We build gearbox axes for a large maker of palletising robots, and its contract takes 3 % off our price every year. We need an AC servo motor with a holding brake and an absolute encoder to put on those gearboxes.

1. Volume: 12,000 a year, one version.
2. Output: 1.8 kW; 11.5 N m continuous at 1,500 rpm, 28.7 N m peak, 3,000 rpm at most. The existing amplifier gives three phases at 200 V, 16.7 A continuous and 42 A for 3 s.
3. Gearbox side: flange 130 mm square, pilot 110 h7 and 6 mm high, four M8 screws on a 145 mm circle. Shaft end 24 h6, 40 mm long, against a 28 mm shoulder; its tip is 58 mm in front of the mounting face.
4. Shaft load: 980 N across the tip and 392 N along the shaft, together, for 20,000 h at 1,500 rpm.
5. Brake: holds 19.6 N m with the power off. Its 24 V supply can sag by a tenth and gives 20 W.
6. Position: 20 bits a turn. The turn count must survive power-off, on a battery in the cable. The amplifier supplies 5 V and reads an RS-485 pair.
7. Cables exist: a size 18-10 threaded power plug, and CM10 plugs with two poles for the brake and ten for the encoder. All plug in from above.
8. Room: 235 mm behind the mounting face, 145 mm square about the shaft; the sockets and their housing may reach 120 mm above it. Mass 12.5 kg at most.
9. Air up to 40 °C, washdown, no fan. IP67 except at the shaft opening, which our gearbox covers.
10. Cost: €260 ex works in the first year, with room to follow the price down.
11. The maker should be an ordinary motor firm with winding, machining, grinding and painting in house, and suppliers for castings, forgings, pressings, sheet metal, welding, extrusions, mouldings, rubber, sintered parts, gears, springs, plating and circuit boards.

The designer's answer:

**What the gearbox and the amplifier fix**

The flange, pilot, shaft end and current are given. At 16.7 A for 11.5 N m the motor must make at least 0.69 N m per ampere when warm. The room leaves 235 mm behind the mounting face for a stator, a brake, two bearings and an encoder in line.

The load at the shaft tip sizes the bearings. I put a 6206 in the flange, centred 7 mm behind the mounting face, and a 6203 at the far end, centred at 168 mm. The front one then carries 980 × 226/161 = 1,376 N. With the 392 N thrust its equivalent load is 0.56 × 1,376 + 1.87 × 392 = 1,504 N. I fix it as a 6206 listed at 20.3 kN or more, so (20.3/1.504)³ million turns is about 27,000 h at 1,500 rpm. A 6205, at 14 kN, would last about 10,000 h, and would not pass the 28 mm shoulder.

I consider putting the rear bearing close behind the windings, at about 115 mm, with the brake outside it. The front load rises to 1,570 N, which still gives about 22,000 h with the shaft level. With the shaft pointing down, the rotor's weight and the wave washer bring the equivalent load to about 1.73 kN, and the bearing would last only (20.3/1.73)³ million turns, about 18,000 h. So the brake goes between the stator and the rear bearing, and has to let that bearing pass through it.

**Torque from a short stator**

A distributed winding runs smoothly, but its end turns would stand out some 25 mm at each end. Coils on single teeth need 9 mm. The design comes to 212 mm, so 16 mm more at each end would take it to 244 mm and break the limit. I choose 12 teeth and 10 poles.

The stack is 64 mm long with an 83 mm bore. Rated torque asks for 11.5/(2π × 0.041² × 0.064) = 17 kPa of shear at the rotor's surface, which I accept for a magnet motor without a fan. Each tooth has 18 turns of 1.5 mm wire and four coils make a phase. I estimate 66 mWb of linkage with warm magnets, so 1.5 × 5 × 0.066 × √2 = 0.70 N m/A. At 3,000 rpm the back-voltage is about 127 V between lines, inside the 200 V supply.

Winding such thick wire through narrow slot openings is slow and wastes slot room. I split the core instead. The teeth hang together as a star, joined by 0.6 mm bridges at the bore. Coils are wound on moulded PPS bobbins on the bench and slid on from outside, then a warmed yoke ring closes the pack. The bridges leak some flux, but winding time falls, and the price target needs that. Both sheets are stamped from 0.5 mm M400-50A steel.

The rotor has two packs of one stamped sheet, with the keyway 2° off a magnet spacer. Turning the second pack over skews the magnet rows by 4° without a second die. The magnets are glued and bound with glass tape, which leaves a 0.6 mm running gap.

**Housing**

Cast iron would be stiff, but the aluminium housings weigh an estimated 2 kg and iron would add over 3 kg, past the mass limit. A single die-cast body would need draft along the stator bore: 1° over 81 mm is 1.4 mm of wall to cast and then bore away. I use a sawn 6063 extrusion for the middle, with a 3 mm wall round the 122 mm bore and ribs out to the flange's square. Its die is cheap and it has no draft. The two ends need bosses, seats and pockets, so they are A380 die castings, turned where they fit. Four M5 screws hold each end to the frame.

The frame is shrunk on the yoke with 0.1 mm of interference. Aluminium grows more than steel, and about 75 K of warming uses that up. A relief between the two lands therefore holds epoxy, which keeps the joint tight and carries the heat.

The front bearing stands 0.2 mm proud of its seat, so a steel retainer on four M4 screws clamps its outer ring. Thrust toward the rear goes through a circlip, the bearing and the retainer; a pull goes through the shaft's collar to the shoulder in the flange. The rear bearing floats against a wave washer. The shaft is C45. Its highest bending stress is at the 24 mm step: 32 × 980 × 40/(π × 24³) = 29 MPa. The sharp corner may treble that to 87 MPa; C45 bears over 200 MPa in fatigue.

**Holding 19.6 N m without power**

Six springs of 127 N press a steel armature on a friction disc, which bears on a fixed plate. With a mean radius of 42 mm and friction that has fallen to 0.35, two faces hold 2 × 0.35 × 762 × 0.042 = 22.4 N m. One face would hold 11.2 N m and fail. At a friction of 0.45 the torque reaches 28.8 N m, which loads the hub's key to about 70 MPa, acceptable in sintered steel.

The core is turned from thick steel tube with a 41 mm bore, so the 40 mm rear bearing passes. Three sintered spacers, ground to 11 mm, set the 0.2 mm air gap. The coil has 1,150 turns and takes 16 W. Hot and at 90 % voltage it still has 480 ampere-turns, for which I estimate 1,400 N of pull against the 762 N of springs.

**Reading the angle beside a brake magnet**

An optical disc is immune to the brake's field, but it needs clean assembly and costs more. I choose a magnet on the shaft's end facing a 21-bit sensor, with two latches that count turns on the battery. The steel shaft carries stray flux, so it stops 6.5 mm before the magnet, and an aluminium hub bridges the distance.

**Sockets, leads and water**

The power and brake sockets stand on a terminal box cast into the rear bracket; the encoder socket stands on the rear cover. The phase and brake leads end in keyed plugs under the box's openings, with a loose loop so that a socket can be lifted off. The earth lead has its own screw. The encoder leads plug into the board, and the cable shield reaches the frame through a lug under a board screw.

O-rings of 1.5 mm cord seal the three spigots, squeezed 23 % in their grooves. Flat rubber gaskets lie under the sockets, and sealing washers under the retainer screws. The shaft passes the flange with about 0.3 mm of gap a side.

**Assembly and service**

The rotor is built complete with both bearings and the brake hub, then screwed into the flange. The wound stator in its frame comes down over it while the shaft is held between centres. The encoder hub follows, then the rear bracket with the finished brake; the shaft is turned until disc and hub match. Encoder base, magnet, board, cover and sockets close the motor. In service, four M3 screws free the cover and two notches let a lever lift it. Reaching the brake means unplugging the box and taking off the rear bracket.

**Check against the brief**

- Volume and cost: not costed, so €260 and the yearly 3 % aren't shown until parts and labour are priced. The extruded frame, bench-wound coils, single rotor sheet and magnetic encoder serve the price; the dies suit 12,000 a year.
- Output: 3,000 rpm is met on paper. 0.70 × 16.7 = 11.7 N m leaves only 0.2 N m for iron loss and friction, so the rated torque is to be tested. The peak of 28.7 N m needs 41 of the 42 A even before saturation, so it is to be tested. A loss and field calculation must come first; if it falls short, the stack must grow, for which the room leaves 23 mm but the mass limit only about 17 mm. Continuous duty is to be tested: the copper alone loses 3 × 16.7² × 0.18 = 150 W hot; the gearbox's share of that heat must be worked out.
- Gearbox side: met; flange 130 mm, four 9 mm holes on 145 mm, pilot 109.98 mm (h7) and 6 mm high, shaft end 23.99 mm (h6) and 40 mm long, shoulder 28 mm, tip at 58 mm.
- Shaft load: met by calculation. With the shaft level the front bearing lasts about 27,000 h, or about 23,000 h with the rotor's weight and the wave washer's 45 N added. With the shaft pointing down, the weight adds to the thrust, and a 6206 listed at 19.5 kN would last about 19,000 h, just short. That is why it is fixed as one listed at 20.3 kN or more, which some makers offer in the same size, perhaps for a little more: 19,000 × (20.3/19.5)³ is about 21,400 h. Grease life is to be worked out at the bearing's running temperature, then tested.
- Brake: holding met at 22.4 N m, and still at about 21.9 N m when 0.18 mm of wear has slackened the springs, both at a friction of 0.35; friction must stay above 0.32, which a test of the disc must show; 16 of 20 W met. Release when hot, sagged and worn is to be tested.
- Position: the sensor's 21 bits cover the 20 asked on paper, before noise, which must be worked out. The board is drawn with only its socket; sensor, latches and RS-485 driver must still be added. Accuracy beside the energised brake, the turn count on the battery and the exchange with the amplifier are to be tested.
- Plugs: met, all from above: one 18-10, and CM10 with two and ten poles.
- Maker: met; the made parts need only its own trades and the listed suppliers, such as castings, pressings, mouldings and sintered parts.
- Room: met, at 212 of 235 mm long, 130 of 145 mm square and 105 of 120 mm above the shaft. Mass: met, 11.0 of 12.5 kg.
- Heat: to be tested. I expect about 94 °C at the encoder board, so its parts must be rated for 105 °C or more. A JST GH plug, usually listed for 85 °C, would fall short of that, so the board's plug and socket are a keyed pair at 1.25 mm pitch listed for at least 105 °C. The socket has 12.4 × 5 mm on the board, 1 mm clear of the nearest screw head. The mated pair may stand 6.5 mm high, which leaves 7.9 mm under the cover for the leads to bend.
- IP67 and washdown: to be tested. The gasket lands under the power riser and the brake socket narrow to 1.5 mm, and to 1.4 mm beside the screw holes; if they leak, the wells must shrink. There is no shaft seal, so this motor cannot face an oil-filled gearbox unless the gearbox has its own, which the buyer has yet to tell us.

design.py (build123d, millimetres) builds the pieces and their assembly, and ends with product, the parts list, where each made piece names the folder of its shop programs. Its other words: bodies: what moves as one, the first standing still; joins: how the copies of a body hold; joints: a tree, each at 0 in the pose drawn; after: joints that move first; flexible: thin and springy; stops: copies that meet at the end of a range; springs: their two ends; cables: drawn only; order: each copy with the way it comes from, and how far; show: about six seconds of the product at work; stands: false if it is held, hung or bolted down; mounted: what a wall, door or bench holds; in_place: wound, tied or threaded where it sits; carries: the load of its use; yearly: how many are made in a year; spec: the ratings, loads, sizes and flows of such a product; drives: what moves each axis; tools: tool points with their payload; tolerances: datums, sizes and fits that matter, by piece. Part 1 of 3:

FILE: design.py
"""AC servo motor, 130 flange, 1.8 kW, 200 V, with holding brake and absolute encoder.

The shaft lies along x, with the mounting face at x = 0. Each round piece is built about its own z axis, with y up.
"""
from functools import cache
from math import cos, radians, sin, tan

from build123d import *


DRAFT, CORE_DRAFT, STOCK = 1, 2, 0.5  # die castings: degrees outside and on cores, and stock on machined faces
LEAD = 0.5  # lead-in chamfer
PLAY, EASY_PLAY = 0.04, 0.12  # come off a spigot's diameter: where it centres the shaft, and where it doesn't
SIDES = (0, 90, 180, 270)  # top, near side, bottom, far side
CLEAR = {2: 2.2, 2.5: 2.9, 3: 3.4, 4: 4.5, 5: 5.5}
PITCH = {2: 0.4, 2.5: 0.45, 3: 0.5, 4: 0.7, 5: 0.8}

# Mounting face: pilot 110 h7, four holes for M8 on a circle of 145
FLANGE, FLANGE_CORNER, FLANGE_THICK = 130, 23, 12
HALF = FLANGE / 2
PILOT_R, PILOT_HIGH, PILOT_WALL = 54.99, 6, 4
MOUNT_CIRCLE, MOUNT_HOLE = 145, 9
NOTCH_WIDE, NOTCH_DEEP = 13, 7.3
WEB_FRONT, WEB_BACK, NOSE_R, HUB_R, NOSE_BORE_R, NOSE_WALL = -1, 2.5, 34, 35, 15.3, 2.5
WEB_RIB, WEB_RIBS = 3, 8
LUG_CORE, FACE_CORES = (33, 56.5), [(-19.5, 59.5), (-44.5, 59)]
FACE_POCKET = [(8, 61.5), (44, 61.5), (44, 48), (50, 42), (50, 35), (38, 47.5), (24, 56)]  # cores out each corner of the mounting face

# Frame
BODY_R, FRAME_START, FRAME_END = 64, 18, 99
FRAME_LONG = FRAME_END - FRAME_START
RIB_AT, RIB_WIDE, RIB_ROOT = 33, 12, 48
RIB_IN, RIB_OUT = RIB_AT - RIB_WIDE / 2, RIB_AT + RIB_WIDE / 2
FLUTES, FLUTE_PITCH, FLUTE_R = 4, 2.4, 0.7
RIB_FIN, RIB_GAP_DEEP = 1.8, (7, 9.5)
TIE = (-RIB_AT, 59.5)  # the M5 screws that hold flange and bracket to the frame
TIE_THREAD = 15
SPIGOT_LONG, SPIGOT_WALL = 5, 3
CORD, GROOVE_AT, GROOVE_WIDE, GROOVE_DEEP = 1.5, 1.2, 2, 1.15  # O-rings on the spigots
NAMEPLATE_X, LABEL_X, LABEL_LONG, LABEL_ARC, LABEL_THICK = 39.5, 33.5, 41, 18, 0.2

# Rear bracket, measured from the frame's end
SHELL_LONG, FINNED_END, BRACKET_LONG = 36, 64, 82
FINNED_R, TAIL_R = 58, 47
LUG_LONG, BLOCK_LONG, BAR_HALF, SCALLOP_R = 11, 4.5, 23, 5.5
FINS, FIN_FIRST, FIN_PITCH, FIN_THICK, FIN_TIP_R, FIN_ROUND = 11, 36.5, 5.7, 2.8, 63.3, 1.2
BOX_HALF, BOX_TOP, BOX_DRAFT, BOX_BLEND = 20, 71, 0.6, 1
BOSS_R, BOSS_END, CHANNEL = 7, 72, (-13, 12, 54)
EAR, EAR_ROOT, EAR_CORNER, EAR_STEP, COVER_SCREW = (28.5, 45), (5, 30), 2.5, 0.8, (24.5, 41)
TAIL_BORE_R, BEARING_BOSS_R, END_WALL, REGISTER_LONG = 44, 24.5, 4, 4
POWER_WELL, WELL_FLOOR, WINDOW, BRAKE_WELL, EARTH_Z = (21, 32.6), 61.7, (20, 11), (24, 21), 25
EARTH_SEAT, LUG_THICK, LUG_ARM, LUG_HIGH, LUG_TURN = 64, 0.8, 8.5, 5, -120
BOX_CORE, PAD_CORE = (34, 57.1, 44), (-7, 8, 45.5, 50)  # core out the wall under the box (arc, radius, end) and the pad behind it

# Encoder cover, measured from the bracket's end
COVER_X = FRAME_END + BRACKET_LONG
COVER_FLANGE, COVER_LONG, COVER_WALL = 5, 31, 2.5
CAP_R, CAP_DROP, COVER_BLEND = 33, 6.5, 1.2
TOWER_HALF, TOWER_TOP, TOWER_PAD, TOWER_BLEND = 13.5, 35.5, 5.8, 2.5
TOWER_ROOF, TOWER_HOLE = 6.5, 13
PRY_ANGLES, PRY_R, PRY_WIDE, PRY_DEEP = (35, 275), 44.7, 8, 1.2  # notches to lever the cover off its greased O-ring

# Sockets: MIL-DTL-5015 shell 18 for power, DDK CM10 for brake and encoder
POWER_X, BRAKE_SOCKET_X, ENCODER_SOCKET_X = 117.5, 149.5, 199.5
POWER_FLANGE, POWER_HOLES = (35, 35, 3), (27, 27)
BRAKE_FLANGE, BRAKE_HOLES = (24, 36, 3), (18, 30)
ENCODER_FLANGE, ENCODER_HOLES = (25, 25, 2), (19, 19)
POWER_HIGH, BRAKE_HIGH, ENCODER_HIGH = 22, 14.5, 9.5
SOCKET_CORNER, CONTACT_PITCH, SIGNAL_PITCH, CM10_LONG, CM10_KEY = 3, 6.6, 2.4, 15, 215
POWER_BACK, POWER_TAIL, SIGNAL_TAIL = 5, 8, 17  # the power socket's back, and the ends of the solder cups
RISER_HIGH, RISER_BORE = 10, 27
GASKET, THICK_GASKET, SQUEEZED = 0.5, 2, 0.8
RISER_FEET, RISER_FEET_R = THICK_GASKET * SQUEEZED, 22  # the riser's bare corners stand on the box: they earth it and set the gasket's squeeze
RISER_Z = BOX_TOP + RISER_FEET
POWER_Z = RISER_Z + RISER_HIGH + GASKET * SQUEEZED
BRAKE_Z = BOX_TOP + GASKET * SQUEEZED
ENCODER_Z = TOWER_TOP + GASKET * SQUEEZED
SIGNAL_PINS = [(SIGNAL_PITCH * (row - 1), SIGNAL_PITCH * ((count - 1) / 2 - k)) for row, count in enumerate((3, 4, 3)) for k in range(count)]  # pins 1 to 10
BRAKE_PINS = [(0, -SIGNAL_PITCH), (0, SIGNAL_PITCH)]

# Stator: 12 slots, one coil of 18 turns on each tooth, wound U- U+ V+ V- W- W+ U+ U- V- V+ W+ W
# The core is split. Its teeth hang together as a star, by thin bridges that shut the slots; the coils are wound outside, on bobbins,
# and slid on; then the warmed yoke is shrunk over the teeth's ends. Star and yoke are each a pack of bonded sheets.
STATOR_R, BORE_R, SLOTS = 61, 41.5, 12
SHEET, STACK, STACK_X = 0.5, 64, 29
SHEETS, STACK_MIDDLE = round(STACK / SHEET), STACK_X + STACK / 2
TOOTH, SLOT_FROM, SLOT_TO, TOOTH_END, TOOTH_FIT, DIE_CORNER = 11, 43, 53.7, 55, 0.02, 0.3
BRIDGE, BRIDGE_LONG = 0.6, 4
HALF_SLOT = 180 / SLOTS
# The frame is shrunk on against a shoulder, and bonded: two lands centre the yoke, and the relief between them holds class H epoxy, cured at 130 C.
SHRINK, SHOULDER_R, SHOULDER_LONG, LAND, LAND_RAMP, BOND_R = 0.1, 60, 3, 12, 2, 61.1
UNDERCUT_R, UNDERCUT_LONG = 61.4, 2  # clears the corner at the shoulder
# Bobbins: 0.8 of plastic, or 2.4 round a cheek's edge, lies between wire and iron; a liner parts the two coils of a slot
CHEEK, CHEEK_DRAFT, CHEEK_LONG, CHEEK_GAP, CHEEK_PLAY, START_SLOT = 0.8, 0.5, 82, 0.4, 0.05, 2
BARREL, BARREL_CORNER, BARREL_PLAY = (TOOTH + 1.9, STACK + 4.6), 2.2, (0.1, 0.3)
WINDING = ((43.95, 4.45), (47.6, 5.8), (52.75, 5.8))  # radius and build: nested layers of 5, 5, 5 and 3 turns, 1.6 over the enamel
LINER, LINER_FROM, LINER_TO = 0.25, 42.2, 55.5
# The end insulator stands on the bobbins and holds the winding's keyed header under the terminal box's window
INSULATOR_X, INSULATOR_R, INSULATOR_BORE_R, INSULATOR_THICK = STACK_MIDDLE + CHEEK_LONG / 2, 56.6, 53, 2
INSULATOR_TAB, TRAY_WALL, TRAY_SIDE, TRAY_LEDGE = (1.5, 9, 4), 1.2, 5, 2
PHASE_HEADER, PHASE_PLUG, PHASE_SEAT, PHASE_PITCH, PHASE_Z = (19, 8, 14), (17, 6, 15), 4, 5.7, 40
PHASE_X = INSULATOR_X + TRAY_WALL + PHASE_HEADER[1] / 2

# Rotor: 10 poles of crowned magnets, on two packs that are skewed against each other: cogging 0.3 %, ripple 2 % of the rated torque
CORE_R, POLES, MAGNET_THICK, MAGNET_ARC, CROWN_R, BAND = 36.5, 10, 4, 32, 26, 0.4
PACKS, SKEW = 2, 4  # the keyway lies half the skew off a pip, and the second pack is turned over
PACK, PACK_SHEETS, CROWN_AT = STACK / PACKS, SHEETS // PACKS, CORE_R + MAGNET_THICK - CROWN_R
PIP_WIDE, PIP_HIGH, STACK_PLAY = 2.3, 1, 0.1
RING_R, RING_THICK = 30, 5
ROTOR_KEY, HUB_KEY = (10, 8, 63, 5), (8, 7, 18, 4)  # DIN 6885 A: width, height, length, depth in the shaft

# Shaft end 24 h6 x 40, shoulder 28
SHAFT_TIP, END_LONG, END_D, SHOULDER_D = -58, 40, 23.99, 28
# Bearings 6206 and 6203 on k5 journals, and what follows them on the shaft
FRONT_BEARING, FRONT_BEARING_X = (30, 40.3, 62, 16), -1  # bore, inner ring, outside, width
REAR_BEARING, REAR_BEARING_X = (17, 24.4, 40, 12), 162  # it passes through the brake, so the rotor is built with both bearings on
JOURNAL_FIT, HUB_FIT, RING_FIT = 0.01, 0.03, 0.04
COLLAR_X, REAR_BEARING_END = FRONT_BEARING_X + FRONT_BEARING[3], REAR_BEARING_X + REAR_BEARING[3]
BEARING_PROUD = 0.2  # the front bearing stands proud of its seat, so the retainer clamps its outer ring before it meets the flange
SEAT_MOUTH_X = COLLAR_X - BEARING_PROUD
JOURNAL_X, COLLAR_D, SEAT_D, NECK_D = -5, 38, 32, 30
HUB_X, HUB_LONG, HUB_BORE, HUB_SQUARE, HUB_CORNER, HUB_LEAD = 100.5, 20, 26, 42, 6, 0.8
TAIL_X, TAIL_D = 125, 23
STUB_X, STUB_END, STUB_D, STUB_FLAT, FLAT_LONG = 177, 182, 8, 3.5, 4  # the steel ends well short of the sensor, since it carries the brake's stray flux
FRONT_CLIP, HUB_CLIP, REAR_CLIP = (28.6, 1.5, 3.5), (24.9, 1.2, 3.1), (16.2, 1, 2.3)  # DIN 471: groove, thickness, breadth
CLIP_PLAY, CENTRE_DEEP = 0.1, 3
RETAINER_R, RETAINER_BORE_R, RETAINER_THICK, RETAINER_SCREW_R = 44, 27.5, 4, 38
SEAL_WASHER, SPOT_FACE_D, SPOT_FACE_X = (4.1, 7.2, 1), 8, 0
WAVE_GAP, WAVE_HIGH, WAVE_THICK, WAVE_R = 1.5, 1.8, 0.4, (16.5, 19.5)

# At 130 C and 90 % of its 24 V, the coil's 480 ampere-turns pull 1400 N across the new gap, and still beat the springs when it has worn to 0.38
BRAKE_R, BRAKE_BORE_R, BRAKE_THICK = 54, 20.5, 32
BRAKE_SEAT = FINNED_END - END_WALL
BRAKE_X = FRAME_END + BRAKE_SEAT - BRAKE_THICK
POCKET_IN, POCKET_OUT, POCKET_DEEP = 29.5, 42.5, 25
BRAKE_SCREW_R, FIXING_ANGLE, SPACER_ANGLE = 49.5, 105, 45
SPRINGS, SPRING_R, SPRING_ANGLE, SPRING_D, SPRING_WIRE, SPRING_HOLE, SPRING_DEEP = 6, 48, 15, 8, 1.4, 8.5, 18
SPRING_COILS, SPRING_FREE = 8, 25.7
AIR_GAP, ARMATURE_THICK, DISC_THICK, PLATE_THICK = 0.2, 5.8, 5, 3.8
SHIM = 0.05  # film on the inner pole, so that the armature doesn't stick
LIFT = round(AIR_GAP - SHIM, 2)
ARMATURE_X = BRAKE_X - AIR_GAP - ARMATURE_THICK
DISC_X = ARMATURE_X - DISC_THICK
PLATE_X = DISC_X - PLATE_THICK
DISC_R, LINING_R, DISC_RECESS, DISC_PLAY = 45, 39, 0.3, 0.12
PLATE_R, PLATE_BORE_R, PLATE_SINK_R, SPACER_D, BRAKE_NOTCH, SPACER_THREAD = 56, 30, 4.5, 8, 8.15, 11.5
SPACER_LONG = BRAKE_X - DISC_X
BOBBIN_HIGH, BOBBIN_WALL, BOBBIN_PLAY, WINDING_R, TAPE, POTTING = 24, 1.2, 0.2, 41.9, 0.2, 0.7
BOBBIN_X = BRAKE_X + POCKET_DEEP - BOBBIN_HIGH
# The winding ends at a keyed header on the bobbin's tongue, which slides down a slot in the outer pole
LEAD_SLOT, TONGUE_WIDE, TONGUE_R, START_GROOVE = 10, 9.4, 53, (1, 0.4)
COIL_HEADER, COIL_PLUG, COIL_SEAT, COIL_PITCH, COIL_Z = (7.4, 5.8, 7), (5.6, 4, 8), 2, 2.5, 45.5
COIL_HEADER_X = BOBBIN_X + BOBBIN_HIGH - BOBBIN_WALL - COIL_HEADER[1] / 2

# Encoder
BASE_X, BASE_R, BASE_THICK, BASE_BORE_R, BASE_SCREW_R, BASE_ANGLE = 177.5, 32.5, 3, 11, 27, 90
BASE_SPIGOT = BASE_X - REAR_BEARING_END - WAVE_GAP
POST_R, POST_D, POST_ANGLE, SINK_R = 18, 6.5, 30, 3.4
ENCODER_HUB_R, SET_SCREW_X = 9, 180
MAGNET_X, COUNT_MAGNET = 188.5, (10, 2.5)  # in the hub's nose, off the steel shaft: a 21-bit sensor reads its angle, two latches count its turns on the battery
BOARD_X, BOARD_R, BOARD_THICK = 193.5, 21, 1.6
HEADER, HEADER_Y, PLUG = (12.4, 5, 4.2), -12.5, (8.8, 3, 5.5)  # the most room that the pair may take
PLUG_SEAT, PLUG_PITCH, SERVICE_LOOP = 1, 1.25, 21  # the loop lets the cover be held aside while the plug goes in
SHIELD_RING, SHIELD_THICK, SHIELD_ARM, SHIELD_BARREL, SHIELD_HIGH = 4.5, 0.5, 4.5, 2, 4  # the lug that takes the cable's shield to the frame, under a board screw
SHIELD_ANGLE = POST_ANGLE + 120
WASHER = {3: 0.7, 4: 0.9, 5: 1.6}  # spring washers
PLAIN_WASHER = 0.5


def lean(length, angle=DRAFT):
    return length * tan(radians(angle))


def polar(r, angle):
    return r * cos(radians(angle)), r * sin(radians(angle))


def turned(point, angle):
    c, s = polar(1, angle)
    return point[0] * c - point[1] * s, point[0] * s + point[1] * c


def circle_of(r, count, first=0):
    return [polar(r, first + 360 * k / count) for k in range(count)]


def corners_of(pitch):
    return [(i * pitch[0] / 2, j * pitch[1] / 2) for i, j in ((-1, -1), (1, -1), (1, 1), (-1, 1))]


TIES = [turned(TIE, side) for side in SIDES]
MOUNTS = circle_of(MOUNT_CIRCLE / 2, 4, 45)
COVER_SCREWS = [turned(COVER_SCREW, side) for side in SIDES]
RETAINER_SCREWS = circle_of(RETAINER_SCREW_R, 4, 45)
FIXINGS = circle_of(BRAKE_SCREW_R, 3, FIXING_ANGLE)
SPACERS = circle_of(BRAKE_SCREW_R, 3, SPACER_ANGLE)
SPRING_SEATS = circle_of(SPRING_R, SPRINGS, SPRING_ANGLE)
BASE_SCREWS = circle_of(BASE_SCREW_R, 3, BASE_ANGLE)
POSTS = circle_of(POST_R, 3, POST_ANGLE)
SHIELD_POST = POSTS[1]
TOOTH_ANGLES = [(2 * k - 1) * HALF_SLOT for k in range(SLOTS)]
POLE_ANGLES = [360 * k / POLES for k in range(POLES)]
SLOT_ANGLES = [angle + HALF_SLOT for angle in TOOTH_ANGLES]
POWER_SCREWS = [(POWER_X + x, y) for x, y in corners_of(POWER_HOLES)]
BRAKE_SOCKET_SCREWS = [(BRAKE_SOCKET_X + x, y) for x, y in corners_of(BRAKE_HOLES)]
ENCODER_SOCKET_SCREWS = [(ENCODER_SOCKET_X + x, y) for x, y in corners_of(ENCODER_HOLES)]
# Thread depths
FIXING_THREAD, COVER_THREAD, BASE_THREAD, BOX_THREAD, TOWER_THREAD, POST_THREAD = 8.3, 7, 6, 6.8, 4.3, 5.2
DRILL_PAST = 2  # pitches of drilled hole under each blind thread


def outline(points, plane=Plane.XY):
    """A closed sketch through points; a third number rounds that corner."""
    with BuildSketch(plane) as sketch:
        with BuildLine():
            Polyline(*[p[:2] for p in points], close=True)
        make_face()
        for radius in sorted({p[2] for p in points if len(p) > 2}):
            spots = [Vector(p[:2]) for p in points if p[2:] == (radius,)]
            fillet([v for v in sketch.vertices() if any((Vector(v) - s).length < 0.001 for s in spots)], radius)
    return sketch.sketch


def section(points):
    """Half a section, as (radius, z), to revolve about z."""
    return outline(points, Plane.XZ)


def pads(z, x0, x1, y0, y1, corner, turns=(0,)):
    """Rounded rectangles at height z, one for each turn about the axis."""
    with BuildSketch(Plane.XY.offset(z)) as sketch:
        with Locations([Rot(Z=turn) * Pos((x0 + x1) / 2, (y0 + y1) / 2) for turn in turns]):
            RectangleRounded(x1 - x0, y1 - y0, corner)
    return sketch.sketch


def discs(z, centres, radius):
    with BuildSketch(Plane.XY.offset(z)) as sketch:
        with Locations(centres):
            Circle(radius)
    return sketch.sketch


def annulus(inner, outer):
    with BuildSketch() as sketch:
        Circle(outer)
        Circle(inner, mode=Mode.SUBTRACT)
    return sketch.sketch


def lugs(sketch, high, draft, blend):
    """Drafted lugs on a sketch's faces, their top edges blended."""
    with BuildPart() as raised:
        extrude(sketch, high, taper=draft)
        fillet(raised.edges().group_by(Axis.Z)[-1], blend)
    return raised.part


def roof(y):
    """A plane that faces up at height y; its x runs along the motor."""
    return Plane((0, y, 0), x_dir=(0, 0, 1), z_dir=(0, 1, 0))


def on_face(z, centres, way=1):
    return [Location((x, y, z), (0 if way > 0 else 180, 0, 0)) for x, y in centres]


def tapped_hole(d, depth):
    """The room of a blind thread under z = 0, with its core hole and drill point."""
    core, drilled = (d - PITCH[d]) / 2, depth + DRILL_PAST * PITCH[d]
    with BuildPart() as hole:
        revolve(section([(0, 0), (d / 2, 0), (d / 2, -depth), (core, -depth), (core, -drilled), (0, -drilled - lean(core, 31))]), Axis.Z)
    return hole.part


def spigot_line(bore_r, z, way, play=PLAY, groove=True):
    """A spigot with its O-ring groove, from its end down to the joint face at z."""
    r = bore_r - play / 2
    cut = [(r, GROOVE_AT + GROOVE_WIDE), (bore_r - GROOVE_DEEP, GROOVE_AT + GROOVE_WIDE), (bore_r - GROOVE_DEEP, GROOVE_AT), (r, GROOVE_AT)]
    return [(a, z + way * b) for a, b in [(r - LEAD, SPIGOT_LONG), (r, SPIGOT_LONG - LEAD), *(cut if groove else []), (r, 0)]]


def spigot_cut(bore_r, z, way, play=PLAY):
    """What the lathe takes off a spigot and its joint face."""
    end, inner = z + way * SPIGOT_LONG, bore_r - 2 * SPIGOT_WALL
    return section([(inner, end), *spigot_line(bore_r, z, way, play), (FLANGE, z), (FLANGE, end + way * 2), (inner, end + way * 2)])


# Housing

FRONT_SEAT_R, REAR_SEAT_R = FRONT_BEARING[2] / 2, REAR_BEARING[2] / 2
FRONT_BORE = [(FRONT_SEAT_R + LEAD, SEAT_MOUTH_X), (FRONT_SEAT_R, SEAT_MOUTH_X - LEAD), (FRONT_SEAT_R, FRONT_BEARING_X), (RETAINER_BORE_R, FRONT_BEARING_X),
              (RETAINER_BORE_R, NOSE_WALL - PILOT_HIGH), (NOSE_BORE_R, NOSE_WALL - PILOT_HIGH), (NOSE_BORE_R, -PILOT_HIGH - 2 * STOCK)]
PILOT_LINE = [(PILOT_R - LEAD, -PILOT_HIGH), (PILOT_R, LEAD - PILOT_HIGH), (PILOT_R, 0)]
BASE_SEAT = BASE_X - FRAME_END
REGISTER_Z = BRAKE_SEAT - REGISTER_LONG
REAR_BORE = [(BRAKE_R + LEAD, REGISTER_Z), (BRAKE_R, REGISTER_Z + LEAD), (BRAKE_R, BRAKE_SEAT), (REAR_SEAT_R + 2 * LEAD, BRAKE_SEAT), (REAR_SEAT_R, BRAKE_SEAT + 4 * LEAD),
             (REAR_SEAT_R, BASE_SEAT + 2 * STOCK)]
TAIL_BORE = [(TAIL_BORE_R + LEAD, BRACKET_LONG), (TAIL_BORE_R, BRACKET_LONG - 2 * LEAD), (TAIL_BORE_R, BRACKET_LONG - SPIGOT_LONG - 1), (TAIL_BORE_R - 2, BRACKET_LONG - SPIGOT_LONG - 1)]
SHOULDER_Z = STACK_X - FRAME_START
BOND_FROM, BOND_TO = SHOULDER_Z + LAND + LAND_RAMP, SHOULDER_Z + STACK - LAND - LAND_RAMP
FRAME_BORE = [(STATOR_R + LEAD, FRAME_LONG), (STATOR_R, FRAME_LONG - 2 * LEAD), (STATOR_R, BOND_TO + LAND_RAMP), (BOND_R, BOND_TO), (BOND_R, BOND_FROM), (STATOR_R, BOND_FROM - LAND_RAMP),
              (STATOR_R, SHOULDER_Z + UNDERCUT_LONG), (UNDERCUT_R, SHOULDER_Z + UNDERCUT_LONG / 2), (UNDERCUT_R, SHOULDER_Z), (SHOULDER_R, SHOULDER_Z), (SHOULDER_R, SHOULDER_Z - SHOULDER_LONG),
              (STATOR_R, SPIGOT_LONG + LEAD), (STATOR_R, 2 * LEAD), (STATOR_R + LEAD, 0)]


def tie_cores(start, end):
    """Cored leads for the frame screws' holes."""
    with BuildPart() as pins:
        extrude(discs(start, TIES, (CLEAR[5] - STOCK) / 2), end - start, taper=CORE_DRAFT)
    return pins.part


def flange_lug_cores():
    with BuildPart() as pins:
        add(tie_cores(NOTCH_DEEP, FRAME_START + STOCK))
        extrude(discs(NOTCH_DEEP, [turned(LUG_CORE, side) for side in SIDES], 3), FRAME_START - NOTCH_DEEP - 3, taper=3)
    return pins.part


@cache
def front_flange_casting():
    front, joint, back = -PILOT_HIGH - STOCK, FRAME_START + STOCK, FRAME_START + SPIGOT_LONG + STOCK
    pilot, spigot, pocket, seat, hub = PILOT_R + STOCK, STATOR_R + STOCK, STATOR_R - SPIGOT_WALL, FRONT_SEAT_R - STOCK, SEAT_MOUTH_X + STOCK
    shoulder, floor, slant = FRONT_BEARING_X + STOCK, NOSE_WALL - PILOT_HIGH + STOCK, 0.3
    with BuildPart() as casting:
        extrude(-pads(FLANGE_THICK, -HALF, HALF, -HALF, HALF, FLANGE_CORNER).face(), FLANGE_THICK + STOCK, taper=DRAFT)
        revolve(section([(0, front), (pilot, front), (pilot + slant, 0), (pilot + slant, FLANGE_THICK - 1), (BODY_R, FLANGE_THICK - 1), (BODY_R - lean(joint - FLANGE_THICK + 1), joint),
                         (spigot + slant, joint), (spigot, back), (0, back)]), Axis.Z)
        for x in (-RIB_OUT, RIB_IN):  # lugs under the frame's ribs
            extrude(pads(FLANGE_THICK, x, x + RIB_WIDE, RIB_ROOT, HALF, 0.8, SIDES), joint - FLANGE_THICK, taper=DRAFT)
        # recess inside the pilot, pocket for the coils' ends and cored bearing seat
        revolve(section([(NOSE_R - 3, front), (NOSE_R - 1, WEB_FRONT, 1), (PILOT_R - PILOT_WALL - 1, WEB_FRONT, 1), (PILOT_R - PILOT_WALL, front)]), Axis.Z, mode=Mode.SUBTRACT)
        revolve(section([(0, floor), (RETAINER_BORE_R - STOCK - slant, floor), (RETAINER_BORE_R - STOCK, shoulder), (seat - lean(hub - shoulder, 1.5), shoulder), (seat, hub), (HUB_R, hub),
                         (HUB_R + lean(hub - WEB_BACK, 3), WEB_BACK, 1.5), (pocket - 5, WEB_BACK, 1.5), (pocket - 0.8, WEB_BACK + 4, 1.5), (pocket, back), (0, back)]), Axis.Z, mode=Mode.SUBTRACT)
        extrude(pads(WEB_BACK - 1, HUB_R - 1, pocket + 2, -WEB_RIB / 2, WEB_RIB / 2, 1, [360 * k / WEB_RIBS for k in range(WEB_RIBS)]), FLANGE_THICK - WEB_BACK, taper=CORE_DRAFT)
        extrude(discs(WEB_BACK - 1, RETAINER_SCREWS, 4.6), hub - WEB_BACK + 1, taper=CORE_DRAFT)
        # notches for the screws' heads, pockets in the face, and cored mounting holes
        wide = NOTCH_WIDE / 2 + lean(NOTCH_DEEP, CORE_DRAFT)
        extrude(pads(-1, TIE[0] - wide, TIE[0] + wide, TIE[1] - wide, HALF + wide, 5, SIDES), NOTCH_DEEP + 1, taper=CORE_DRAFT, mode=Mode.SUBTRACT)
        pockets = [outline([(*turned(p, side), 1.5) for p in reversed(FACE_POCKET)], Plane.XY.offset(-1)).face() for side in SIDES]
        pockets += discs(-1, [turned(p, side) for p in FACE_CORES for side in SIDES], 2).faces()
        extrude(pockets, FLANGE_THICK - 3, taper=CORE_DRAFT, mode=Mode.SUBTRACT)
        add(flange_lug_cores(), mode=Mode.SUBTRACT)
        extrude(discs(-1, MOUNTS, (MOUNT_HOLE - STOCK) / 2), FLANGE_THICK + 2, taper=CORE_DRAFT, mode=Mode.SUBTRACT)
    return casting.part


def make_front_flange():
    with BuildPart() as flange:
        add(front_flange_casting())
        revolve(spigot_cut(STATOR_R, FRAME_START, 1), Axis.Z, mode=Mode.SUBTRACT)
        revolve(section([(0, FRAME_START), (RETAINER_R, FRAME_START), (RETAINER_R, SEAT_MOUTH_X), *FRONT_BORE, (0, FRONT_BORE[-1][1])]), Axis.Z, mode=Mode.SUBTRACT)
        revolve(section([(0, -PILOT_HIGH), *PILOT_LINE, (FLANGE, 0), (FLANGE, -PILOT_HIGH - 2), (0, -PILOT_HIGH - 2)]), Axis.Z, mode=Mode.SUBTRACT)
        for centres, d in ((MOUNTS, MOUNT_HOLE), (TIES, CLEAR[5]), (RETAINER_SCREWS, CLEAR[4])):
            extrude(discs(-PILOT_HIGH, centres, d / 2), PILOT_HIGH + FRAME_START, mode=Mode.SUBTRACT)
        extrude(discs(SPOT_FACE_X, RETAINER_SCREWS, SPOT_FACE_D / 2), -PILOT_HIGH, mode=Mode.SUBTRACT)  # seats for the sealing washers
    return flange.part


def frame_profile():
    """The extrusion: a tube with four fluted ribs for the screws and four ribs of three fins."""
    gap = (RIB_WIDE - 3 * RIB_FIN) / 2
    with BuildSketch() as profile:
        Circle(BODY_R)
        with PolarLocations(0, len(SIDES)):
            with Locations([(x, (RIB_ROOT + HALF) / 2) for x in (-RIB_AT, RIB_AT)]):
                RectangleRounded(RIB_WIDE, HALF - RIB_ROOT, 0.7)
            with Locations([(-RIB_AT + FLUTE_PITCH * (k - (FLUTES - 1) / 2), HALF) for k in range(FLUTES)]):
                Circle(FLUTE_R, mode=Mode.SUBTRACT)
            for way, deep in zip((-1, 1), RIB_GAP_DEEP):
                with Locations((RIB_AT + way * (gap + RIB_FIN) / 2, HALF)):
                    SlotOverall(2 * deep, gap, rotation=90, mode=Mode.SUBTRACT)
        fillet([v for v in profile.vertices() if abs(Vector(v).length - BODY_R) < 0.001 and min(abs(v.X), abs(v.Y)) > 1], 0.8)
        Circle(SHOULDER_R - STOCK, mode=Mode.SUBTRACT)
    return profile.sketch


def make_frame():
    with BuildPart() as frame:
        extrude(frame_profile(), FRAME_LONG)
        revolve(section([(0, FRAME_LONG), *FRAME_BORE, (0, 0)]), Axis.Z, mode=Mode.SUBTRACT)
        thread = tapped_hole(5, TIE_THREAD)
        with Locations(on_face(0, TIES, -1) + on_face(FRAME_LONG, TIES)):
            add(thread, mode=Mode.SUBTRACT)
    return frame.part


def ears(z, spread=0):
    """The four corners that take the encoder cover's screws."""
    return pads(z, EAR_ROOT[0], EAR[0] + spread, EAR_ROOT[1], EAR[1] + spread, EAR_CORNER + spread, SIDES)


@cache
def bracket_room():
    """The room for the coils' ends and the brake, as the die's core leaves it."""
    front, mouth, ledge, floor = -SPIGOT_LONG - STOCK, STATOR_R - SPIGOT_WALL + 0.2, SHELL_LONG - END_WALL, BRAKE_SEAT - STOCK
    with BuildPart() as room:
        revolve(section([(0, front), (mouth, front), (mouth - lean(ledge - front, 1.5), ledge, 1), (BRAKE_R + 1.6, ledge), (BRAKE_R + 0.9, REGISTER_Z),
                         (BRAKE_R - STOCK, REGISTER_Z), (BRAKE_R - STOCK - 0.2, floor), (0, floor)]), Axis.Z)
        arc, reach, end = BOX_CORE
        with BuildSketch(Plane.XY.offset(ledge - 2)):
            Circle(reach)
            Polygon((0, 0), polar(FLANGE, 90 - arc / 2), polar(FLANGE, 90 + arc / 2), align=None, mode=Mode.INTERSECT)
        extrude(amount=end - ledge + 2, taper=1.5)
        extrude(pads(floor, *PAD_CORE, 2), BOSS_END - END_WALL - floor, taper=3)
        extrude(discs(floor, FIXINGS, 1.5), FIXING_THREAD, taper=1.5)
        add(tie_cores(-STOCK, LUG_LONG))
    return room.part


@cache
def terminal_wells():
    """The two wells of the terminal box, as the die's slide leaves them."""
    top = BOX_TOP + STOCK
    from_above = Plane.XZ.offset(-top)
    with BuildPart() as wells:
        with BuildSketch(from_above):
            with Locations((0, POWER_X - FRAME_END)):
                for turn in (0, 90):
                    Rectangle(*POWER_WELL, rotation=turn)
            fillet(vertices(), 1.2)
        extrude(amount=top - WELL_FLOOR, taper=CORE_DRAFT)
        with BuildSketch(roof(WELL_FLOOR)):  # boss for the earth screw
            with Locations((EARTH_Z, 0)):
                Circle(4.5)
        extrude(amount=EARTH_SEAT - WELL_FLOOR, taper=5, mode=Mode.SUBTRACT)
        with BuildSketch(from_above):
            with Locations((0, PHASE_X + LEAD - FRAME_END)):
                RectangleRounded(*WINDOW, 1.5)
            with Locations((0, BRAKE_SOCKET_X - FRAME_END)):
                RectangleRounded(*BRAKE_WELL, 1.2)
        extrude(amount=top - BRAKE_R + 2.5, taper=1.5)
        with BuildSketch(from_above):  # cored leads for the power socket's screws
            with Locations([(y, x - FRAME_END) for x, y in POWER_SCREWS]):
                Circle(1.25)
        extrude(amount=BOX_THREAD + 1, taper=DRAFT)
    return wells.part


@cache
def rear_bracket_casting():
    front, end, spigot = -SPIGOT_LONG - STOCK, BRACKET_LONG + STOCK, STATOR_R + STOCK
    fin_from, boss_end, seat, tail = SHELL_LONG - 2, BASE_SEAT + STOCK, REAR_SEAT_R - STOCK, TAIL_BORE_R - STOCK
    with BuildPart() as fins:
        with BuildSketch(Plane.XY.offset(fin_from)):
            with Locations([(FIN_FIRST - k * FIN_PITCH, HALF) for k in range(FINS)]):
                Rectangle(FIN_THICK, 25, align=(Align.CENTER, Align.MAX))
        extrude(amount=FINNED_END - fin_from, taper=0.8)
        for k in range(FINS - 1):  # each groove ends in a round
            middle, half = FIN_FIRST - (k + 0.5) * FIN_PITCH, (FIN_PITCH - FIN_THICK) / 2 + lean(SHELL_LONG - fin_from, 0.8)
            root = [(fin_from, middle - FIN_PITCH / 2), (SHELL_LONG + 2, middle - FIN_PITCH / 2), (SHELL_LONG + 2, middle - half - 0.1), (SHELL_LONG + 0.2, middle - half + 0.1, FIN_ROUND),
                    (SHELL_LONG + 0.2, middle + half - 0.1, FIN_ROUND), (SHELL_LONG + 2, middle + half + 0.1), (SHELL_LONG + 2, middle + FIN_PITCH / 2), (fin_from, middle + FIN_PITCH / 2)]
            extrude(outline(root, roof(HALF)), 24, dir=(0, -1, 0))
        revolve(section([(FINNED_R - 2, fin_from), (FIN_TIP_R, fin_from), (FIN_TIP_R - lean(FINNED_END - fin_from), FINNED_END, 2), (FINNED_R - 2.5, FINNED_END)]), Axis.Z, mode=Mode.INTERSECT)
    with BuildPart() as casting:
        revolve(section([(0, front), (spigot, front), (spigot + 0.3, -STOCK), (BODY_R, -STOCK), (BODY_R - lean(SHELL_LONG), SHELL_LONG, 1.2), (FINNED_R, SHELL_LONG, 1.5),
                         (FINNED_R - lean(FINNED_END - SHELL_LONG), FINNED_END, 1.5), (TAIL_R + lean(end - FINNED_END), FINNED_END), (TAIL_R, end), (0, end)]), Axis.Z)
        # screw lugs, blocks that end the frame's fins, and the bars between them
        add([lugs(pads(-STOCK, -RIB_OUT, -RIB_IN, RIB_ROOT, HALF, 1, SIDES), LUG_LONG + STOCK, DRAFT, 0.5),
             lugs(pads(-STOCK, RIB_IN, RIB_OUT, RIB_ROOT, HALF, 1, SIDES), BLOCK_LONG + STOCK, CORE_DRAFT, 0.6),
             lugs(pads(-STOCK, -BAR_HALF, BAR_HALF, RIB_ROOT, HALF, 1, SIDES[1:]), BLOCK_LONG + STOCK, CORE_DRAFT, 0.6)])
        # terminal box
        narrow = BOX_HALF - lean(FINNED_END, BOX_DRAFT)
        extrude(outline([(-STOCK, -BOX_HALF), (FINNED_END, -narrow, 2), (FINNED_END, narrow, 2), (-STOCK, BOX_HALF)], roof(RIB_ROOT)), BOX_TOP + STOCK - RIB_ROOT, dir=(0, 1, 0))
        fillet([e for e in casting.edges(Select.NEW) if e.center().Z > 0], BOX_BLEND)
        # scallops that let the key reach the screws
        with Locations(on_face(LUG_LONG, TIES)):
            Cone(SCALLOP_R, SCALLOP_R + lean(SHELL_LONG), SHELL_LONG, align=(Align.CENTER, Align.CENTER, Align.MIN), mode=Mode.SUBTRACT)
        # ears for the cover, bosses for the brake's screws, and the pad behind the box
        extrude(ears(FINNED_END, lean(end - FINNED_END)), end - FINNED_END, taper=DRAFT)
        extrude(ears(FINNED_END, EAR_STEP), BOSS_END - FINNED_END, taper=DRAFT)
        add(lugs(discs(FINNED_END - 1, FIXINGS, BOSS_R), BOSS_END - FINNED_END + 1, CORE_DRAFT, 1))
        add(lugs(pads(FINNED_END - 1, CHANNEL[0], CHANNEL[1], 40, CHANNEL[2], 2), BOSS_END - FINNED_END + 1, CORE_DRAFT, 1))
        # the encoder's room round the bearing boss
        revolve(section([(0, FINNED_END - 1), (seat - lean(boss_end - FINNED_END, 1.5), FINNED_END - 1), (seat, boss_end), (BEARING_BOSS_R, boss_end), (BEARING_BOSS_R + 0.6, FINNED_END, 1),
                         (tail - 0.7, FINNED_END, 1), (tail, end), (0, end)]), Axis.Z, mode=Mode.SUBTRACT)
        extrude(discs(FINNED_END - 1, BASE_SCREWS, 4.2), boss_end - FINNED_END + 1, taper=CORE_DRAFT)
        add(bracket_room(), mode=Mode.SUBTRACT)
        add(terminal_wells(), mode=Mode.SUBTRACT)
        add([Rot(Z=side) * fins.part for side in SIDES[1:]])
    return casting.part


def make_rear_bracket():
    with BuildPart() as bracket:
        add(rear_bracket_casting())
        revolve(spigot_cut(STATOR_R, 0, -1), Axis.Z, mode=Mode.SUBTRACT)
        revolve(section([(0, REGISTER_Z), *REAR_BORE, (0, REAR_BORE[-1][1])]), Axis.Z, mode=Mode.SUBTRACT)
        revolve(section([(0, BRACKET_LONG + 2), (BODY_R, BRACKET_LONG + 2), (BODY_R, BRACKET_LONG), *TAIL_BORE, (TAIL_BORE[-1][0], BASE_SEAT),
                         (REAR_SEAT_R + LEAD, BASE_SEAT), (REAR_SEAT_R - LEAD, BASE_SEAT - 2 * LEAD), (0, BASE_SEAT - 2 * LEAD)]), Axis.Z, mode=Mode.SUBTRACT)
        split(bisect_by=roof(BOX_TOP), keep=Keep.BOTTOM)
        extrude(discs(0, TIES, CLEAR[5] / 2), LUG_LONG + 1, mode=Mode.SUBTRACT)
        box_screws = [roof(BOX_TOP).location * Pos(x - FRAME_END, y) for x, y in POWER_SCREWS + BRAKE_SOCKET_SCREWS]
        for places, thread in ((on_face(BRAKE_SEAT, FIXINGS, -1), tapped_hole(4, FIXING_THREAD)), (on_face(BRACKET_LONG, COVER_SCREWS), tapped_hole(3, COVER_THREAD)),
                               (on_face(BASE_SEAT, BASE_SCREWS), tapped_hole(3, BASE_THREAD)), (box_screws, tapped_hole(3, BOX_THREAD))):
            with Locations(places):
                add(thread, mode=Mode.SUBTRACT)
        with BuildSketch(roof(EARTH_SEAT)):  # M4 for the earth lead
            with Locations((EARTH_Z, 0)):
                Circle(2)
        extrude(amount=BRAKE_R - EARTH_SEAT, mode=Mode.SUBTRACT)
    return bracket.part


@cache
def cover_room():
    """The inside of the encoder cover."""
    front, mouth, deep = -SPIGOT_LONG - STOCK, TAIL_BORE_R - SPIGOT_WALL, COVER_LONG - COVER_WALL
    with BuildPart() as room:
        extrude(discs(front, [(0, 0)], mouth), 1 - front, taper=3)
        extrude(discs(0, [(0, -CAP_DROP)], CAP_R - COVER_WALL), deep, taper=CORE_DRAFT)
        extrude(pads(0, COVER_WALL - TOWER_HALF, TOWER_HALF - COVER_WALL, 0, TOWER_TOP - TOWER_ROOF, 3), deep, taper=CORE_DRAFT)
    return room.part


@cache
def encoder_cover_casting():
    front, spigot = -SPIGOT_LONG - STOCK, TAIL_BORE_R + STOCK
    with BuildPart() as casting:
        extrude(discs(COVER_FLANGE - 1, [(0, -CAP_DROP)], CAP_R), COVER_LONG - COVER_FLANGE + 1, taper=CORE_DRAFT)
        fillet(casting.edges().group_by(Axis.Z)[-1], 2)
        extrude(pads(COVER_FLANGE - 1, -TOWER_HALF, TOWER_HALF, 0, TOWER_TOP + 2 * STOCK, 0.8), COVER_LONG - COVER_FLANGE + 1, taper=DRAFT)
        fillet([e for e in casting.edges(Select.NEW) if e.length > COVER_LONG / 2 and abs((e % 0.5).Z) > 0.9], TOWER_BLEND)
        revolve(section([(0, front), (spigot, front), (spigot + 0.3, -STOCK), (TAIL_R, -STOCK), (TAIL_R - 0.2, COVER_FLANGE, 1), (0, COVER_FLANGE)]), Axis.Z)
        extrude(ears(-STOCK), COVER_FLANGE + STOCK, taper=CORE_DRAFT)
        flange_back = casting.faces().filter_by(Axis.Z).filter_by_position(Axis.Z, COVER_FLANGE - 0.1, COVER_FLANGE + 0.1)[0]
        fillet(flange_back.inner_wires()[0].edges(), COVER_BLEND)
        add(cover_room(), mode=Mode.SUBTRACT)
    return casting.part


def make_encoder_cover():
    with BuildPart() as cover:
        add(encoder_cover_casting())
        revolve(spigot_cut(TAIL_BORE_R, 0, -1, EASY_PLAY), Axis.Z, mode=Mode.SUBTRACT)
        extrude(discs(0, COVER_SCREWS, CLEAR[3] / 2), COVER_FLANGE, mode=Mode.SUBTRACT)
        extrude(discs(0, [polar(PRY_R + PRY_WIDE / 2, angle) for angle in PRY_ANGLES], PRY_WIDE / 2), PRY_DEEP, mode=Mode.SUBTRACT)
        extrude(pads(TOWER_PAD, -CAP_R, CAP_R, TOWER_TOP, TAIL_R, 1), COVER_LONG, mode=Mode.SUBTRACT)
        with BuildSketch(roof(TOWER_TOP)):
            with Locations((ENCODER_SOCKET_X - COVER_X, 0)):
                Circle(TOWER_HOLE / 2)
        extrude(amount=-TOWER_ROOF - 3, mode=Mode.SUBTRACT)
        thread = tapped_hole(2.5, TOWER_THREAD)
        with Locations([roof(TOWER_TOP).location * Pos(x - COVER_X, y) for x, y in ENCODER_SOCKET_SCREWS]):
            add(thread, mode=Mode.SUBTRACT)
    return cover.part


@cache
def socket_riser_casting():
    foot = -RISER_FEET - STOCK
    high = RISER_HIGH - foot
    half = POWER_FLANGE[0] / 2 + lean(high, 1.5)
    with BuildPart() as casting:
        extrude(pads(foot, -half, half, -half, half, SOCKET_CORNER), high, taper=1.5)
        extrude(discs(foot, [(0, 0)], RISER_BORE / 2 + lean(high, 3)), high, taper=3, mode=Mode.SUBTRACT)
    return casting.part


def make_socket_riser():
    with BuildPart() as riser:
        add(socket_riser_casting())
        split(bisect_by=Plane.XY.offset(-RISER_FEET))
        extrude(discs(0, [(0, 0)], RISER_FEET_R), -RISER_FEET, mode=Mode.SUBTRACT)
        extrude(discs(0, corners_of(POWER_HOLES), CLEAR[3] / 2), RISER_HIGH, mode=Mode.SUBTRACT)
    return riser.part


def make_label():
    with BuildPart() as label:
        with BuildSketch(Plane.XZ.rotated((0, 0, -LABEL_ARC / 2))):
            with Locations((BODY_R, 0)):
                Rectangle(LABEL_THICK, LABEL_LONG, align=Align.MIN)
        revolve(axis=Axis.Z, revolution_arc=LABEL_ARC)
    return label.part


# Stator

def round_the_teeth(half):
    """A whole outline from the corners of one half of a tooth, given from its middle outward."""
    tooth = [*[(x, -y, *r) for x, y, *r in reversed(half)], *half]
    return [(*turned(p, angle), *p[2:]) for angle in TOOTH_ANGLES for p in tooth]


def make_stator_lamination():
    """The star of teeth."""
    shoe = lean(SLOT_FROM, HALF_SLOT) - BRIDGE_LONG / 2 / cos(radians(HALF_SLOT))
    half = [(TOOTH_END, TOOTH / 2, 2 * DIE_CORNER), (SLOT_FROM, TOOTH / 2, DIE_CORNER), (SLOT_FROM, shoe, DIE_CORNER), (*turned((BORE_R + BRIDGE, -BRIDGE_LONG / 2), HALF_SLOT), DIE_CORNER)]
    with BuildPart() as lamination:
        extrude(outline(round_the_teeth(half)), SHEET, dir=(0, 0, 1))
        extrude(discs(0, [(0, 0)], BORE_R), SHEET, mode=Mode.SUBTRACT)
    return lamination.part


def make_yoke_lamination():
    """A ring with a notch for each tooth's end."""
    flank = TOOTH / 2 + TOOTH_FIT
    half = [(TOOTH_END - TOOTH_FIT, flank, DIE_CORNER), (SLOT_TO, flank, DIE_CORNER), (SLOT_TO, lean(SLOT_TO, HALF_SLOT) - CHEEK_GAP / 2)]
    with BuildPart() as lamination:
        extrude(discs(0, [(0, 0)], STATOR_R + SHRINK / 2), SHEET)
        extrude(outline(round_the_teeth(half)), SHEET, dir=(0, 0, 1), mode=Mode.SUBTRACT)
    return lamination.part


CHEEK_IN, CHEEK_OUT = SLOT_FROM + CHEEK_PLAY, SLOT_TO - CHEEK_PLAY


def across_tooth(x, size, corner):
    with BuildSketch(Plane.YZ.offset(x)) as sketch:
        RectangleRounded(*size, corner)
    return sketch.sketch


def bobbin_cheek(back, way, build):
    """A cheek that reaches nearly to the slots' middles; it thins toward its edges for the mould's slides."""
    half = lean(min(back, back + way * CHEEK), HALF_SLOT) - CHEEK_GAP / 2
    edge, ridge = back + way * CHEEK, back + way * (CHEEK + lean(half, CHEEK_DRAFT))
    with BuildPart() as cheek:
        extrude(outline([(back, -half), (edge, -half), (ridge, 0), (edge, half), (back, half)]), CHEEK_LONG / 2, both=True)
        extrude(across_tooth(back, (2 * half, CHEEK_LONG), BARREL_CORNER + build), 2 * CHEEK, both=True, mode=Mode.INTERSECT)
    return cheek.part


def bobbin_bore():
    with BuildPart() as bore:
        extrude(across_tooth(CHEEK_OUT, (TOOTH + BARREL_PLAY[0], STACK + BARREL_PLAY[1]), 0.1), CHEEK_OUT - CHEEK_IN, dir=(-1, 0, 0), taper=-CHEEK_DRAFT)
        # the wire's start leaves by a slot in the inner cheek
        extrude(pads(BARREL[1] / 2, CHEEK_IN - 1, CHEEK_IN + CHEEK + 0.5, -START_SLOT / 2, START_SLOT / 2, 0.1), (CHEEK_LONG - BARREL[1]) / 2)
    return bore.part


def make_coil_bobbin():
    with BuildPart() as bobbin:
        extrude(across_tooth(CHEEK_IN, BARREL, BARREL_CORNER), CHEEK_OUT - CHEEK_IN)
        add([bobbin_cheek(CHEEK_IN, 1, WINDING[0][1]), bobbin_cheek(CHEEK_OUT, -1, WINDING[-1][1])])
        add(bobbin_bore(), mode=Mode.SUBTRACT)
    return bobbin.part


def make_stator_coil():
    with BuildPart() as coil:
        loft([across_tooth(r, [side + 2 * build for side in BARREL], BARREL_CORNER + build) for r, build in WINDING], ruled=True)
        extrude(across_tooth(SLOT_FROM, BARREL, BARREL_CORNER), SLOT_TO - SLOT_FROM, mode=Mode.SUBTRACT)
    return coil.part


def make_slot_liner():
    with BuildPart() as liner:
        with Locations(((LINER_FROM + LINER_TO) / 2, 0)):
            Box(LINER_TO - LINER_FROM, LINER, CHEEK_LONG - 1)
    return liner.part


def make_end_insulator():
    thick, wide, long = INSULATOR_TAB
    side, low, high = PHASE_HEADER[0] / 2 + CHEEK_PLAY, PHASE_Z - CHEEK_PLAY, PHASE_Z + PHASE_HEADER[2] + CHEEK_PLAY
    wall = TRAY_WALL
    with BuildPart() as insulator:
        extrude(annulus(INSULATOR_BORE_R, INSULATOR_R), INSULATOR_THICK)
        extrude([-tab for tab in pads(0, SLOT_TO, SLOT_TO + thick, -wide / 2, wide / 2, 0.4, TOOTH_ANGLES).faces()], long, taper=DRAFT)  # tabs over the outer cheeks centre and clock it
        # the header's tray: two sides, and a ledge that takes the plug's push; the ring takes its pull
        extrude(pads(0, -side - wall, side + wall, low - wall, high + wall, 0.4), wall)
        extrude(pads(wall, -side, side, low, high, 0.1), INSULATOR_THICK, mode=Mode.SUBTRACT)
        for x in (-side - wall, side):
            extrude(pads(wall, x, x + wall, low - wall, high + wall, 0.4), TRAY_SIDE, taper=CHEEK_DRAFT)
        extrude(pads(wall, -side - wall / 2, side + wall / 2, low - wall, low, 0.2), TRAY_LEDGE)
    return insulator.part


def keyed_plug(header, plug, seat, key):
    """key: the width of the rib that keys and latches it."""
    with BuildPart() as body:
        extrude(pads(seat, -plug[0] / 2, plug[0] / 2, -plug[1] / 2, plug[1] / 2, 0.3), plug[2])
        extrude(pads(seat, -key / 2, key / 2, 0, header[1] / 2 + LEAD, 0.3), plug[2])
    return body.part


def keyed_header(header, plug):
    with BuildPart() as body:
        extrude(pads(0, -header[0] / 2, header[0] / 2, -header[1] / 2, header[1] / 2, 0.3), header[2])
        add(plug, mode=Mode.SUBTRACT)
    return body.part


def make_phase_plug():
    return keyed_plug(PHASE_HEADER, PHASE_PLUG, PHASE_SEAT, 4)


def make_phase_header():
    return keyed_header(PHASE_HEADER, make_phase_plug())


# Rotor

SEAT_X, SEAT_END = STACK_X - RING_THICK, STACK_X + STACK + RING_THICK + 1
SHAFT_STEPS = [  # diameter, from, to
    (END_D, SHAFT_TIP, SHAFT_TIP + END_LONG), (SHOULDER_D, SHAFT_TIP + END_LONG, JOURNAL_X), (FRONT_BEARING[0] + JOURNAL_FIT, JOURNAL_X, COLLAR_X),
    (COLLAR_D, COLLAR_X, SEAT_X), (SEAT_D + RING_FIT, SEAT_X, SEAT_END), (NECK_D, SEAT_END, HUB_X), (HUB_BORE + HUB_FIT, HUB_X, TAIL_X),
    (TAIL_D, TAIL_X, REAR_BEARING_X), (REAR_BEARING[0] + JOURNAL_FIT, REAR_BEARING_X, STUB_X), (STUB_D - PLAY / 2, STUB_X, STUB_END)]

SHAFT_GROOVES = [(FRONT_CLIP, FRONT_BEARING_X - FRONT_CLIP[1] - CLIP_PLAY), (HUB_CLIP, HUB_X + HUB_LONG), (REAR_CLIP, REAR_BEARING_END)]
KEYWAYS = [(ROTOR_KEY, STACK_MIDDLE, SEAT_D / 2 - ROTOR_KEY[3]), (HUB_KEY, HUB_X + HUB_LONG / 2, HUB_BORE / 2 - HUB_KEY[3])]  # key, middle, floor


def shaft_line(steps, lead=LEAD):
    """The shaft's outline, with a lead-in on each step's outer edge."""
    points = []
    for d, start, end in steps:
        r = d / 2
        points += [(r - lead, start), (r, start + lead)] if start <= COLLAR_X else [(r, start)]
        points += [(r, end - lead), (r - lead, end)] if end >= SEAT_X else [(r, end)]
    return points


def make_shaft():
    centre = lean(CENTRE_DEEP, 30)
    with BuildPart() as shaft:
        revolve(section([(0, SHAFT_TIP + CENTRE_DEEP), (centre, SHAFT_TIP), *shaft_line(SHAFT_STEPS), (centre, STUB_END), (0, STUB_END - CENTRE_DEEP)]), Axis.Z)
        for (groove, thick, _), z in SHAFT_GROOVES:
            extrude(Pos(Z=z) * annulus(groove / 2, COLLAR_D / 2), thick + CLIP_PLAY, mode=Mode.SUBTRACT)
        for (wide, high, long, _), middle, floor in KEYWAYS:
            with BuildSketch(roof(floor)):
                with Locations((middle, 0)):
                    SlotOverall(long, wide)
            extrude(amount=high, mode=Mode.SUBTRACT)
        with BuildSketch(roof(STUB_FLAT)):
            with Locations((STUB_END - FLAT_LONG / 2, 0)):
                Rectangle(FLAT_LONG, STUB_D)
        extrude(amount=STUB_D, mode=Mode.SUBTRACT)
    return shaft.part


def key_notch(key, bore, play):
    """The keyway in a piece on the shaft, 0.3 over the key."""
    half, top = (key[0] + play) / 2, bore / 2 - key[3] + key[1] + 0.3
    return [(-half, bore / 4), (half, bore / 4), (half, top, 0.3), (-half, top, 0.3)]


def make_rotor_lamination():
    with BuildPart() as lamination:
        with BuildSketch():
            Circle(CORE_R)
            with PolarLocations(CORE_R, POLES, 180 / POLES + SKEW / 2):  # pips that space the magnets
                RectangleRounded(2 * PIP_HIGH, PIP_WIDE, 0.4)
            Circle((SEAT_D + STACK_PLAY) / 2, mode=Mode.SUBTRACT)
        extrude(amount=SHEET)
        extrude(outline(key_notch(ROTOR_KEY, SEAT_D, STACK_PLAY)), SHEET, both=True, mode=Mode.SUBTRACT)
    return lamination.part


RING_BORE = [(SEAT_D / 2 + LEAD, 0), (SEAT_D / 2, LEAD), (SEAT_D / 2, RING_THICK)]


def make_balance_ring():
    with BuildPart() as ring:
        revolve(section([*RING_BORE, (RING_R, RING_THICK), (RING_R, 0)]), Axis.Z)
    return ring.part


def make_rotor_magnet():
    with BuildPart() as magnet:
        with BuildSketch():
            with Locations((CROWN_AT, 0)):
                Circle(CROWN_R)
            Polygon((0, 0), polar(STATOR_R, -MAGNET_ARC / 2), polar(STATOR_R, MAGNET_ARC / 2), align=None, mode=Mode.INTERSECT)
            Circle(CORE_R, mode=Mode.SUBTRACT)
        extrude(amount=PACK)
    return magnet.part


def make_rotor_band():
    """Taut over the crowns of one pack's magnets."""
    with BuildPart() as band:
        for r, mode in ((CROWN_R + BAND, Mode.ADD), (CROWN_R, Mode.SUBTRACT)):
            corner = CROWN_AT + r / cos(radians(180 / POLES))
            extrude(outline([(*polar(corner, angle), r) for angle in POLE_ANGLES]), PACK, mode=mode)
    return band.part


def make_bearing_retainer():
    with BuildPart() as retainer:
        extrude(annulus(RETAINER_BORE_R, RETAINER_R), RETAINER_THICK)
        extrude(discs(0, RETAINER_SCREWS, 2), RETAINER_THICK, mode=Mode.SUBTRACT)  # M4
    return retainer.part


# Brake

RIM_R, REGISTER_R = BRAKE_R - 0.25, BRAKE_R - EASY_PLAY / 2
CORE_RIM = [(RIM_R - LEAD, 0), (RIM_R, LEAD), (RIM_R, BRAKE_THICK / 2)]
CORE_REGISTER = [(REGISTER_R - LEAD, BRAKE_THICK), (REGISTER_R, BRAKE_THICK - LEAD), (REGISTER_R, BRAKE_THICK / 2)]
CORE_BORE = [(BRAKE_BORE_R + LEAD, 0), (BRAKE_BORE_R, LEAD)]
LEAD_SLOT_R = (POCKET_IN + POCKET_OUT) / 2


def make_brake_core():
    with BuildPart() as core:
        revolve(section([*reversed(CORE_BORE), *CORE_RIM, *reversed(CORE_REGISTER), (BRAKE_BORE_R, BRAKE_THICK)]), Axis.Z)
        extrude(annulus(POCKET_IN, POCKET_OUT), POCKET_DEEP, mode=Mode.SUBTRACT)
        extrude(discs(0, SPRING_SEATS, SPRING_HOLE / 2), SPRING_DEEP, mode=Mode.SUBTRACT)
        extrude(discs(0, FIXINGS, CLEAR[4] / 2), BRAKE_THICK, mode=Mode.SUBTRACT)
        thread = tapped_hole(4, SPACER_THREAD)
        with Locations(on_face(0, SPACERS, -1)):
            add(thread, mode=Mode.SUBTRACT)
        extrude(pads(0, -LEAD_SLOT / 2, LEAD_SLOT / 2, LEAD_SLOT_R, BRAKE_R + 1, 0.5), POCKET_DEEP, mode=Mode.SUBTRACT)
    return core.part


def winding_room(r):
    """The section between the bobbin's cheeks, out to radius r."""
    barrel = POCKET_IN + BOBBIN_PLAY + BOBBIN_WALL + lean(BOBBIN_HIGH)
    root, rim = (BOBBIN_WALL + lean(POCKET_OUT - at, 1.5) for at in (barrel, r))
    return [(r, rim), (barrel, root), (barrel, BOBBIN_HIGH - root), (r, BOBBIN_HIGH - rim)]


def make_brake_bobbin():
    bore, rim = POCKET_IN + BOBBIN_PLAY, POCKET_OUT - BOBBIN_PLAY
    barrel, cheek = winding_room(rim)[2]
    with BuildPart() as bobbin:
        revolve(section([(bore + lean(BOBBIN_HIGH), 0), (rim, 0), *winding_room(rim), (rim, BOBBIN_HIGH), (bore, BOBBIN_HIGH)]), Axis.Z)
        extrude(pads(BOBBIN_HIGH - BOBBIN_WALL, -TONGUE_WIDE / 2, TONGUE_WIDE / 2, rim - 1, TONGUE_R, 0.5), BOBBIN_WALL)
        # the wire's start lies in a groove of the cheek, under the winding
        with BuildSketch(Plane.YZ):
            with Locations((barrel + 0.1, cheek + START_GROOVE[1])):
                Rectangle(START_GROOVE[0], 1, align=(Align.MIN, Align.MAX))
        extrude(amount=POCKET_OUT, taper=-CHEEK_DRAFT, mode=Mode.SUBTRACT)
    return bobbin.part


def make_brake_coil():
    with BuildPart() as coil:
        revolve(section(winding_room(WINDING_R)), Axis.Z)
    return coil.part


def make_coil_tape():
    low, *_, high = winding_room(WINDING_R)
    with BuildPart() as tape:
        extrude(Pos(Z=low[1]) * annulus(WINDING_R, WINDING_R + TAPE), high[1] - low[1])
    return tape.part


def make_brake_potting():
    """The resin's skin over the bobbin; it also fills the play round it"""
    with BuildPart() as resin:
        extrude(annulus(POCKET_IN, POCKET_OUT), -POTTING)
    return resin.part
